**Hand-over after the visit: thrust bearing for a small gearbox**

The customer builds compact gearboxes for powered actuators. A gear pushes sideways against the housing wall, and the plain washer between them wears out and wastes torque. They want a needle thrust bearing in its place: rollers and cage only, without washers, because both their faces are already hardened and ground.

**It must fit**
- Shaft 10 h8. Boundary sizes to ISO 3031, 10 x 24 x 2: bore 10.025 to 10.115 mm, outside 23.68 to 23.89 mm, height 1.990 to 2.000 mm.
- Their faces are 58 HRC or harder and Ra 0.2, ground between 12 and 23 mm diameter. Rolling contact must stay inside that band.

**It must do**
- Peak thrust of 7.5 kN when the actuator hits its stop, always in one direction, with a static safety of at least 3 by ISO 76.
- Running thrust of 1 kN at 4,000 rpm, for 2,000 hours. The housing keeps some thrust on it at all times. There is no radial load.
- Splashed gear oil, -20 to 100 °C.
- 3.5 g at most. The drive starts and stops constantly, and a heavy ring skids.

**Handling**
- It arrives as one unit and is fed from a hopper. Nothing may fall out, and it must work either way up, since nobody on their line will check.

**Business**
- 1,000,000 a year.
- Works cost of €0.40 each, oiled and packed.
- We are a rolling-bearing works. We have no plastics moulding, and at this volume nobody can align parts by eye.

The designer's answer:

## What 2 mm of height has to carry

The height fixes the roller diameter at 2.0 mm, since the rollers must touch both faces. The cage has to live inside that height and touch neither.

A static safety of 3 at 7.5 kN asks for a rating of 22.5 kN. ISO 76 gives 220 x count x effective length x diameter for rollers lying flat between two faces. At 4.2 mm effective length, 12 rollers give 22.2 kN and just miss.

At 4,000 rpm the cage turns at half speed, 2,000 rpm or 209 rad/s. A cylinder on a flat ring rolls truly at one radius only. At 2.1 mm from its middle it slips at 209 x 2.1 = 440 mm/s, so length costs heat.

## How many rollers, and how long

I put the roller centres on a 17 mm circle and make the rollers 4.5 mm long. They lie between 12.5 and 21.5 mm diameter. Rounded edges of 0.15 mm leave 4.2 mm effective.

| Option | Result | Verdict |
|---|---|---|
| 12 rollers | 22.2 kN | Misses 22.5 kN |
| 14 rollers | 25.9 kN; narrowest cage bar 0.70 mm | Chosen |
| 15 rollers | Narrowest bar 0.51 mm, 1.7 sheet thicknesses | Too weak to pierce cleanly |
| 14 pairs of short rollers | Half the end slip, about 24 kN | 28 million rollers a year, against the cost aim |
| 14 rollers, 5.0 mm long | Window corners come within 0.31 mm of the cage floor's outer bend | Little room to pierce beside the drawn wall, and more end slip |

Thirteen would carry the load too. An even count, though, puts a bar opposite every bar, which I need for two opposite keys.

## A cage that lets nothing fall out

Each roller needs a stop above and a stop below its axis, both narrower than 2.0 mm.

| Cage | For | Against |
|---|---|---|
| Moulded ring | Light, one piece | We have no moulding |
| Turned and slotted steel ring, 1.6 mm high | Stiff | About 2.9 g, or 4.4 g with rollers, over the 3.5 g limit; slow cutting at a million a year |
| One folded sheet | One pressing | Every 2.0 mm roller must be forced through a 1.85 mm gap, which scratches it or bends the bars |
| Two nested pressings | Rollers drop in freely, then the second half shuts them in | A second pressing and a closing stroke |

The two pressings win: light, cheap in strip, and gentle on ground rollers. Both are 0.3 mm sheet.

The lower half, the tray, is a flat ring with a wall at the bore and one at the outside. The upper half, the cover, nests between them. It has two raised bands with a channel sunk between. Both its skirts and the channel stand on the tray's floor, so the height is set by solid contact.

## The 1.85 mm gap

The cage is 1.6 mm high and centred, leaving 0.2 mm of roller proud on each side. By size it can therefore run either way up; sheet thickness and flatness decide whether it does.

The near edges of the lips stand 0.5 mm above and below the roller's axis, where the roller is 1.73 mm wide. A gap of 1.85 mm leaves 0.12 mm of side play. The cage can float 0.12 mm before a lip meets the roller, so 0.08 mm still separates it from the machine's face.

This is the tightest size in the cage. At 1.87 mm with a 1.99 mm roller, the float grows to 0.16 mm of the 0.195 mm available. At 1.90 mm it reaches 0.20 mm and the cage drags. The gap is therefore 1.85 ±0.02 mm.

The cover's lips are on its bands, near the roller's ends. The tray's lips hold the middle. Elsewhere the windows open to 2.15 mm. The cover needs this at its channel, where the sheet passes the roller's widest line; it also lets the cover go down over the rollers, and oil through.

Windows are 4.7 mm long, for 0.2 mm of end play. Their ends stop the rollers when they are thrown outward.

## Keeping two rings of windows in line

Nobody can align the halves by eye, and the filled windows leave no room for a pilot. The cover's outer skirt therefore has two opposite tabs, 1.0 mm wide, which enter 1.1 mm slots in the tray's floor. Their 0.1 mm chamfers find the slots.

The play allows 0.05 mm each way at 11.4 mm radius, or 0.25°. At the 1.85 mm gap, 0.07 mm of roller side play remains with the cover centred; if it also sits 0.05 mm off centre, about 0.02 mm. At 1.83 mm these fall to 0.05 mm and practically nothing, where a roller could bind, so the tabs or skirts need a closer fit before release. Without the tabs, the rollers would be the only key and could be pinched as the cage closes.

## Closing without rivets or welds

The cost aim rules out separate fasteners. The top 0.35 mm of each tray wall is swaged over the cover's rounded shoulder. The rims catch 0.1 mm at the bore and 0.15 mm at the outside, and end 0.35 mm below the cage's top.

The rims take up to 0.05 mm² of section, so the walls are drawn about 0.05 / 0.3 = 0.17 mm higher than they finish. The diameters stay as drawn, and so do the pierced windows.

## Pieces and how they are made

| Piece | Count | Material | Process | What it asks of the shape |
|---|---|---|---|---|
| Roller | 14 | 100Cr6, hardened | Headed from wire, hardened, tumbled, ground on flank and ends, polished, oiled | Rounded edges, no undercuts |
| Cage cover | 1 | DC01 strip | Blanked, drawn, trimmed, pierced, case-hardened, tumbled, oiled | One thickness, rounded bends, windows pierced after drawing so they do not stretch |
| Cage tray | 1 | DC01 strip | Blanked, drawn, pierced, case-hardened below the rims, tumbled, oiled | Straight walls, windows at least 0.55 mm from the bends, soft wall edges; the key slots cut through the outer bend, and how to pierce them there is still to be worked out |

DC01 draws easily but is soft, and the rollers rub on it. A 0.05 mm case of 50 HRC gives it a wearing skin. The tray's wall edges must stay soft to be swaged.

For the rollers, 100Cr6 is enough: 100 °C is below its tempering temperature, so it keeps its hardness. The last 0.5 mm at each end is relieved by 0.005 mm on the radius against edge stress.

No piece is bought in; wire, strip and oil are.

## Order of assembly

1. Lay the tray walls upward, on a nest recessed under the rollers.
2. Drop in 14 rollers from one diameter group of 0.002 mm.
3. Lower the cover until its tabs enter the slots and its skirts reach the floor.
4. Swage both rims in one die.
5. Check the count, that every roller turns and that none falls out. Oil and pack.

## Against the brief

| Target | Verdict |
|---|---|
| ISO 3031 sizes | Met as drawn: bore 10.07 (10.025 to 10.115), outside 23.8 (23.68 to 23.89), height 2.00 mm with rollers toleranced 0/-0.01 (1.990 to 2.000); pressing and hardening must hold the bore to ±0.045 mm |
| Contact inside 12 to 23 mm | Met: 12.2 to 21.8 mm with end play and shaft play |
| Static safety 3 at 7.5 kN | Met: 25.9 kN, declared as 25.5; 25.5 / 7.5 = 3.4, thrust evenly shared |
| 1 kN, 4,000 rpm, 2,000 h | To be tested. An estimated dynamic rating of 8.5 kN gives 8.5^(10/3) = 1,250 million turns, about 5,200 h; cage wear is unknown |
| Oil, -20 to 100 °C | Materials suit it; to be tested with the life run |
| 3.5 g | Met: 3.1 g |
| Nothing falls out | Lips are 0.12 mm narrower than the smallest roller at the worst tolerance; hopper handling to be tested |
| Either way up | By size, 0.035 mm of clearance is left at the worst gap and roller with the cage level, about 0.015 mm with it tilted; sheet thickness and cage flatness need tolerances that stay within that, to be tested |
| 1,000,000 a year | Processes suit it; needs 14 million rollers. Not shown until press, sorting and closing rates are worked out |
| €0.40 | Not costed: rollers, strip, hardening, closing and packing must be priced before release |

Three more weak spots stay open. The ±0.02 mm window gap is closer than general stamping and needs well-kept punches; a press trial must show that it holds after hardening. Sorting rollers to 0.002 mm is a gauging step that grinding alone does not provide, so a station for it must be planned. The tray needs a hard floor and soft edges, which complicates its heat treatment: the way to keep the edges soft has yet to be chosen.

design.py (build123d, millimetres) builds the pieces and their assembly, and ends with product, the parts list, where each made piece names the folder of its shop programs. Its other words: bodies: what moves as one, the first standing still; joins: how the copies of a body hold; joints: a tree, each at 0 in the pose drawn; order: each copy with the way it comes from, and how far; show: about six seconds of the product at work; set: formed after fitting; spins: how it spins; part_of: the larger machine; carries: the load of its use; yearly: how many are made in a year; spec: the ratings, loads, sizes and flows of such a product.

FILE: design.py
import math

from build123d import *


# Rollers
ROLLERS = 14
ROLLER_D = 2.0  # ISO 3096 needle diameter, 0/-0.01, one bearing's set from one gauge of 0.002; it sets the height
ROLLER_L = 4.5
ROLLER_EDGE = 0.15
TAPER, TAPER_L = 0.005, 0.5  # end relief against edge stress
PITCH_R = 8.5

# Cage: two pressed halves, the cover nested in the tray
BORE_D = 10.07  # ISO 3031 bore, 10 +0.025/+0.115, centred by a 10 h8 shaft
OUTSIDE_D = 23.8  # ISO 3031 outside, 24 -0.11/-0.32
CAGE_H = 1.6
SHEET = 0.3  # strip of both halves
PLAY = 0.05  # between each skirt and its wall, which is drawn to size

# Tray
WALL_H = 1.25
BEND = 0.15  # inside radius at the floor
INNER_RIM_W, OUTER_RIM_W = 0.45, 0.5
RIM_EDGE = 0.1
RIM_H = 0.35  # only this much of each wall is swaged when the cage is closed

# Cover
INNER_SHOULDER, OUTER_SHOULDER = 0.9, 1.0
FOOT_EDGE = BEND - PLAY  # each skirt's foot is coined round, to stand on the floor beside the tray's bend
CHANNEL_R = 8.35
CHANNEL_W = 1.8  # at its floor
CHANNEL_LEAN = 15
CHANNEL_EDGE, CHANNEL_ROOT = 0.7, 0.3

# Windows
WINDOW_L = 4.7
LIP_GAP = 1.85  # +-0.02, narrower than the roller: the lips of both halves guide it and keep it in
RELIEF_W = 2.15  # wider than the roller: the oil passes here
RAMP_L = 0.45  # from lip to relief
COVER_RELIEF_L = 2.6
TRAY_LIP_L = 1.8
WINDOW_CORNER = 0.15

# Keys: two opposite tabs on the cover's outer skirt stand in slots of the tray's floor and keep the windows in line
KEY_ANGLES = (90, 270)  # each midway between two windows
TAB_W, TAB_L, TAB_LEAD = 1.0, 0.25, 0.1
SLOT_W, SLOT_L, SLOT_CORNER = 1.1, 1.0, 0.1

ROLLER_R, ROLLER_END = ROLLER_D / 2, ROLLER_L / 2
ROLLER_FLANK = [(ROLLER_R - TAPER, -ROLLER_END), (ROLLER_R, TAPER_L - ROLLER_END),
                (ROLLER_R, ROLLER_END - TAPER_L), (ROLLER_R - TAPER, ROLLER_END)]
AXIS_Z = ROLLER_R
BOTTOM_Z, TOP_Z = AXIS_Z - CAGE_H / 2, AXIS_Z + CAGE_H / 2
FLOOR_Z, RIM_Z = BOTTOM_Z + SHEET, BOTTOM_Z + WALL_H
CHANNEL_Z, SWAGE_Z = FLOOR_Z + SHEET, RIM_Z - RIM_H
BORE_R, OUTSIDE_R = BORE_D / 2, OUTSIDE_D / 2
WALL_IN, WALL_OUT = BORE_R + SHEET, OUTSIDE_R - SHEET
SKIRT_IN, SKIRT_OUT = WALL_IN + PLAY, WALL_OUT - PLAY
SLOT_END = math.sqrt(WALL_OUT ** 2 - (SLOT_W / 2) ** 2)  # the slot runs up to the outer wall


def window(end_w, middle_w, middle_r, middle_l):
    """Corners of the window on +x: one width at both ends, another in the middle."""
    near, far = middle_r - middle_l / 2, middle_r + middle_l / 2
    steps = [(PITCH_R - WINDOW_L / 2, end_w), (near - RAMP_L, end_w), (near, middle_w),
             (far, middle_w), (far + RAMP_L, end_w), (PITCH_R + WINDOW_L / 2, end_w)]
    return [(x, -w / 2) for x, w in steps] + [(x, w / 2) for x, w in reversed(steps)]


COVER_WINDOW = window(LIP_GAP, RELIEF_W, CHANNEL_R, COVER_RELIEF_L)  # lips on both bands, above the roller's axis
TRAY_WINDOW = window(RELIEF_W, LIP_GAP, PITCH_R, TRAY_LIP_L)  # lips in the middle, below the roller's axis
SLOT = [(SLOT_END - SLOT_L, -SLOT_W / 2), (SLOT_END, -SLOT_W / 2), (SLOT_END, SLOT_W / 2), (SLOT_END - SLOT_L, SLOT_W / 2)]


def cover_section():
    """Skirt, band, channel, band, skirt. Both skirts and the channel stand on the tray's floor."""
    root = CHANNEL_W / 2
    mouth = root + (TOP_Z - CHANNEL_Z) * math.tan(math.radians(CHANNEL_LEAN))
    with BuildSketch() as section:
        with BuildLine():
            FilletPolyline((SKIRT_IN, FLOOR_Z), (SKIRT_IN, TOP_Z),
                           (CHANNEL_R - mouth, TOP_Z), (CHANNEL_R - root, CHANNEL_Z),
                           (CHANNEL_R + root, CHANNEL_Z), (CHANNEL_R + mouth, TOP_Z),
                           (SKIRT_OUT, TOP_Z), (SKIRT_OUT, FLOOR_Z),
                           radius=[INNER_SHOULDER, CHANNEL_EDGE, CHANNEL_ROOT, CHANNEL_ROOT, CHANNEL_EDGE, OUTER_SHOULDER])
            offset(amount=SHEET, side=Side.RIGHT)
        make_face()
        feet = section.vertices().group_by(Axis.Y)[0].sort_by(Axis.X)
        fillet([feet[0], feet[-1]], FOOT_EDGE)
    return section.sketch


def cover_tabs():
    """The outer skirt runs on down as a tab at each key; its chamfers find the slot."""
    with BuildPart() as tabs:
        with BuildSketch(*[Plane.YZ.rotated((0, 0, angle)) for angle in KEY_ANGLES]) as outline:
            with Locations((0, FLOOR_Z - TAB_L)):
                Rectangle(TAB_W, TAB_L + FOOT_EDGE, align=(Align.CENTER, Align.MIN))
            chamfer(outline.vertices().group_by(Axis.Y)[0], TAB_LEAD)
        extrude(amount=OUTSIDE_R)
        with BuildSketch():
            Circle(SKIRT_OUT)
            Circle(SKIRT_OUT - SHEET, mode=Mode.SUBTRACT)
        extrude(amount=TOP_Z, mode=Mode.INTERSECT)
    return tabs.part


def open_tray_section(wall_z):
    # Two straight walls on a flat floor
    with BuildSketch() as section:
        with BuildLine():
            FilletPolyline((BORE_R, wall_z), (BORE_R, BOTTOM_Z), (OUTSIDE_R, BOTTOM_Z), (OUTSIDE_R, wall_z), radius=BEND + SHEET)
            offset(amount=SHEET, side=Side.LEFT)
        make_face()
    return section.sketch


def tray_section():
    """The tray as closed: each wall's edge is swaged flat and spreads, at 45 degrees, onto the cover's shoulder."""
    rims = [(WALL_IN, BORE_R + INNER_RIM_W), (WALL_OUT, OUTSIDE_R - OUTER_RIM_W)]
    with BuildSketch() as section:
        for wall, tip in rims:
            with BuildLine():
                Polyline((wall, SWAGE_Z), (tip, SWAGE_Z + abs(tip - wall)), (tip, RIM_Z), (wall, RIM_Z), close=True)
            make_face()
        add(cover_section(), mode=Mode.SUBTRACT)
        add(open_tray_section(RIM_Z))
        corners = section.vertices().group_by(Axis.Y)[-1].sort_by(Axis.X)
        fillet([corners[0], corners[-1]], RIM_EDGE)
    return section.sketch


def cage_half(section, window_corners):
    """A ring of that section, with a window for each roller."""
    with BuildPart() as half:
        with BuildSketch(Plane.XZ):
            add(section)
        revolve(axis=Axis.Z)
        with BuildSketch() as windows:
            with PolarLocations(0, ROLLERS):
                Polygon(*window_corners, align=None)
            fillet(windows.vertices(), WINDOW_CORNER)
        extrude(amount=ROLLER_D, mode=Mode.SUBTRACT)
    return half.part


def pierced_tray(section):
    """The tray of that section, open or closed, with its windows and key slots."""
    with BuildPart() as tray:
        add(cage_half(section, TRAY_WINDOW))
        with BuildSketch() as slots:
            for angle in KEY_ANGLES:
                Polygon(*SLOT, align=None, rotation=angle)
            fillet(slots.vertices(), SLOT_CORNER)
        extrude(amount=FLOOR_Z + BEND, mode=Mode.SUBTRACT)
    return tray.part


def make_cage_cover():
    with BuildPart() as cover:
        add(cage_half(cover_section(), COVER_WINDOW))
        add(cover_tabs())
    return cover.part


def make_cage_tray():
    return pierced_tray(tray_section())


def make_roller():
    with BuildPart() as roller:
        with BuildSketch(Plane.XZ):
            Polygon((0, -ROLLER_END), *ROLLER_FLANK, (0, ROLLER_END), align=None)
        revolve(axis=Axis.Z)
        fillet(roller.faces().filter_by(Plane.XY).edges(), ROLLER_EDGE)
    return roller.part


POCKETS = [place * Location((0, 0, AXIS_Z), (0, 90, 0)) for place in PolarLocations(PITCH_R, ROLLERS)]

if __name__ == "__main__":
    roller = make_roller()
    assembly = Compound(children=[
        Location() * make_cage_tray(),  # Cage tray-1
        Location() * make_cage_cover(),  # Cage cover-1
        *[pocket * roller for pocket in POCKETS],  # Roller
    ])

NUMBERS = range(1, ROLLERS + 1)
ROLLER_COPIES = [f"Roller-{n}" for n in NUMBERS]
STATIC_RATING = 25500  # newtons of thrust, ISO 76
CAGE_TURN = 180  # for one turn of the shaft
ROLLER_TURN = CAGE_TURN * PITCH_R / ROLLER_R

product = {
    "name": "Needle thrust bearing 10 x 24 x 2",
    "yearly": 1000000,
    "part_of": "gearbox",
    "pieces": {
        "Cage tray": {"folder": "cage_tray", "material": "steel DC01", "finish": "#857d79 steel", "set": True},
        "Cage cover": {"folder": "cage_cover", "material": "steel DC01", "finish": "#857d79 steel"},
        "Roller": {"folder": "roller", "material": "bearing steel 100Cr6", "finish": "polished steel"},
    },
    "bodies": {"cage": ["Cage tray-1", "Cage cover-1"], **{f"roller {n}": [f"Roller-{n}"] for n in NUMBERS}},
    "joins": [["Cage tray-1", "Cage cover-1", "crimp"]],  # both rims, all round
    # Each roller floats in its pocket and is turned by the machine's two raceways
    "joints": [{"name": f"roller {n}", "type": "hinge", "on": "cage", "moves": f"roller {n}",
                "at": pocket.position, "axis": -pocket.z_axis.direction} for n, pocket in zip(NUMBERS, POCKETS)],
    # The cage goes round the machine's shaft at half its speed, on the rollers
    "spins": {"axis": [0, 0, 1], "at": [0, 0, 0]},
    "order": [
        {"put": ["Cage tray-1"]},
        {"put": ROLLER_COPIES, "from": [0, 0, 1], "travel": 5},
        {"put": ["Cage cover-1"], "from": [0, 0, 1], "travel": 5},  # tabs into the slots; then the rims are closed
    ],
    "show": [{"move": {"spin": CAGE_TURN, **{f"roller {n}": ROLLER_TURN for n in NUMBERS}}, "seconds": 6, "steady": True}],
    "carries": [{"on": ROLLER_COPIES, "newtons": STATIC_RATING}],
    "spec": {"size": [OUTSIDE_D, OUTSIDE_D, ROLLER_D], "grams": 3.1},
}
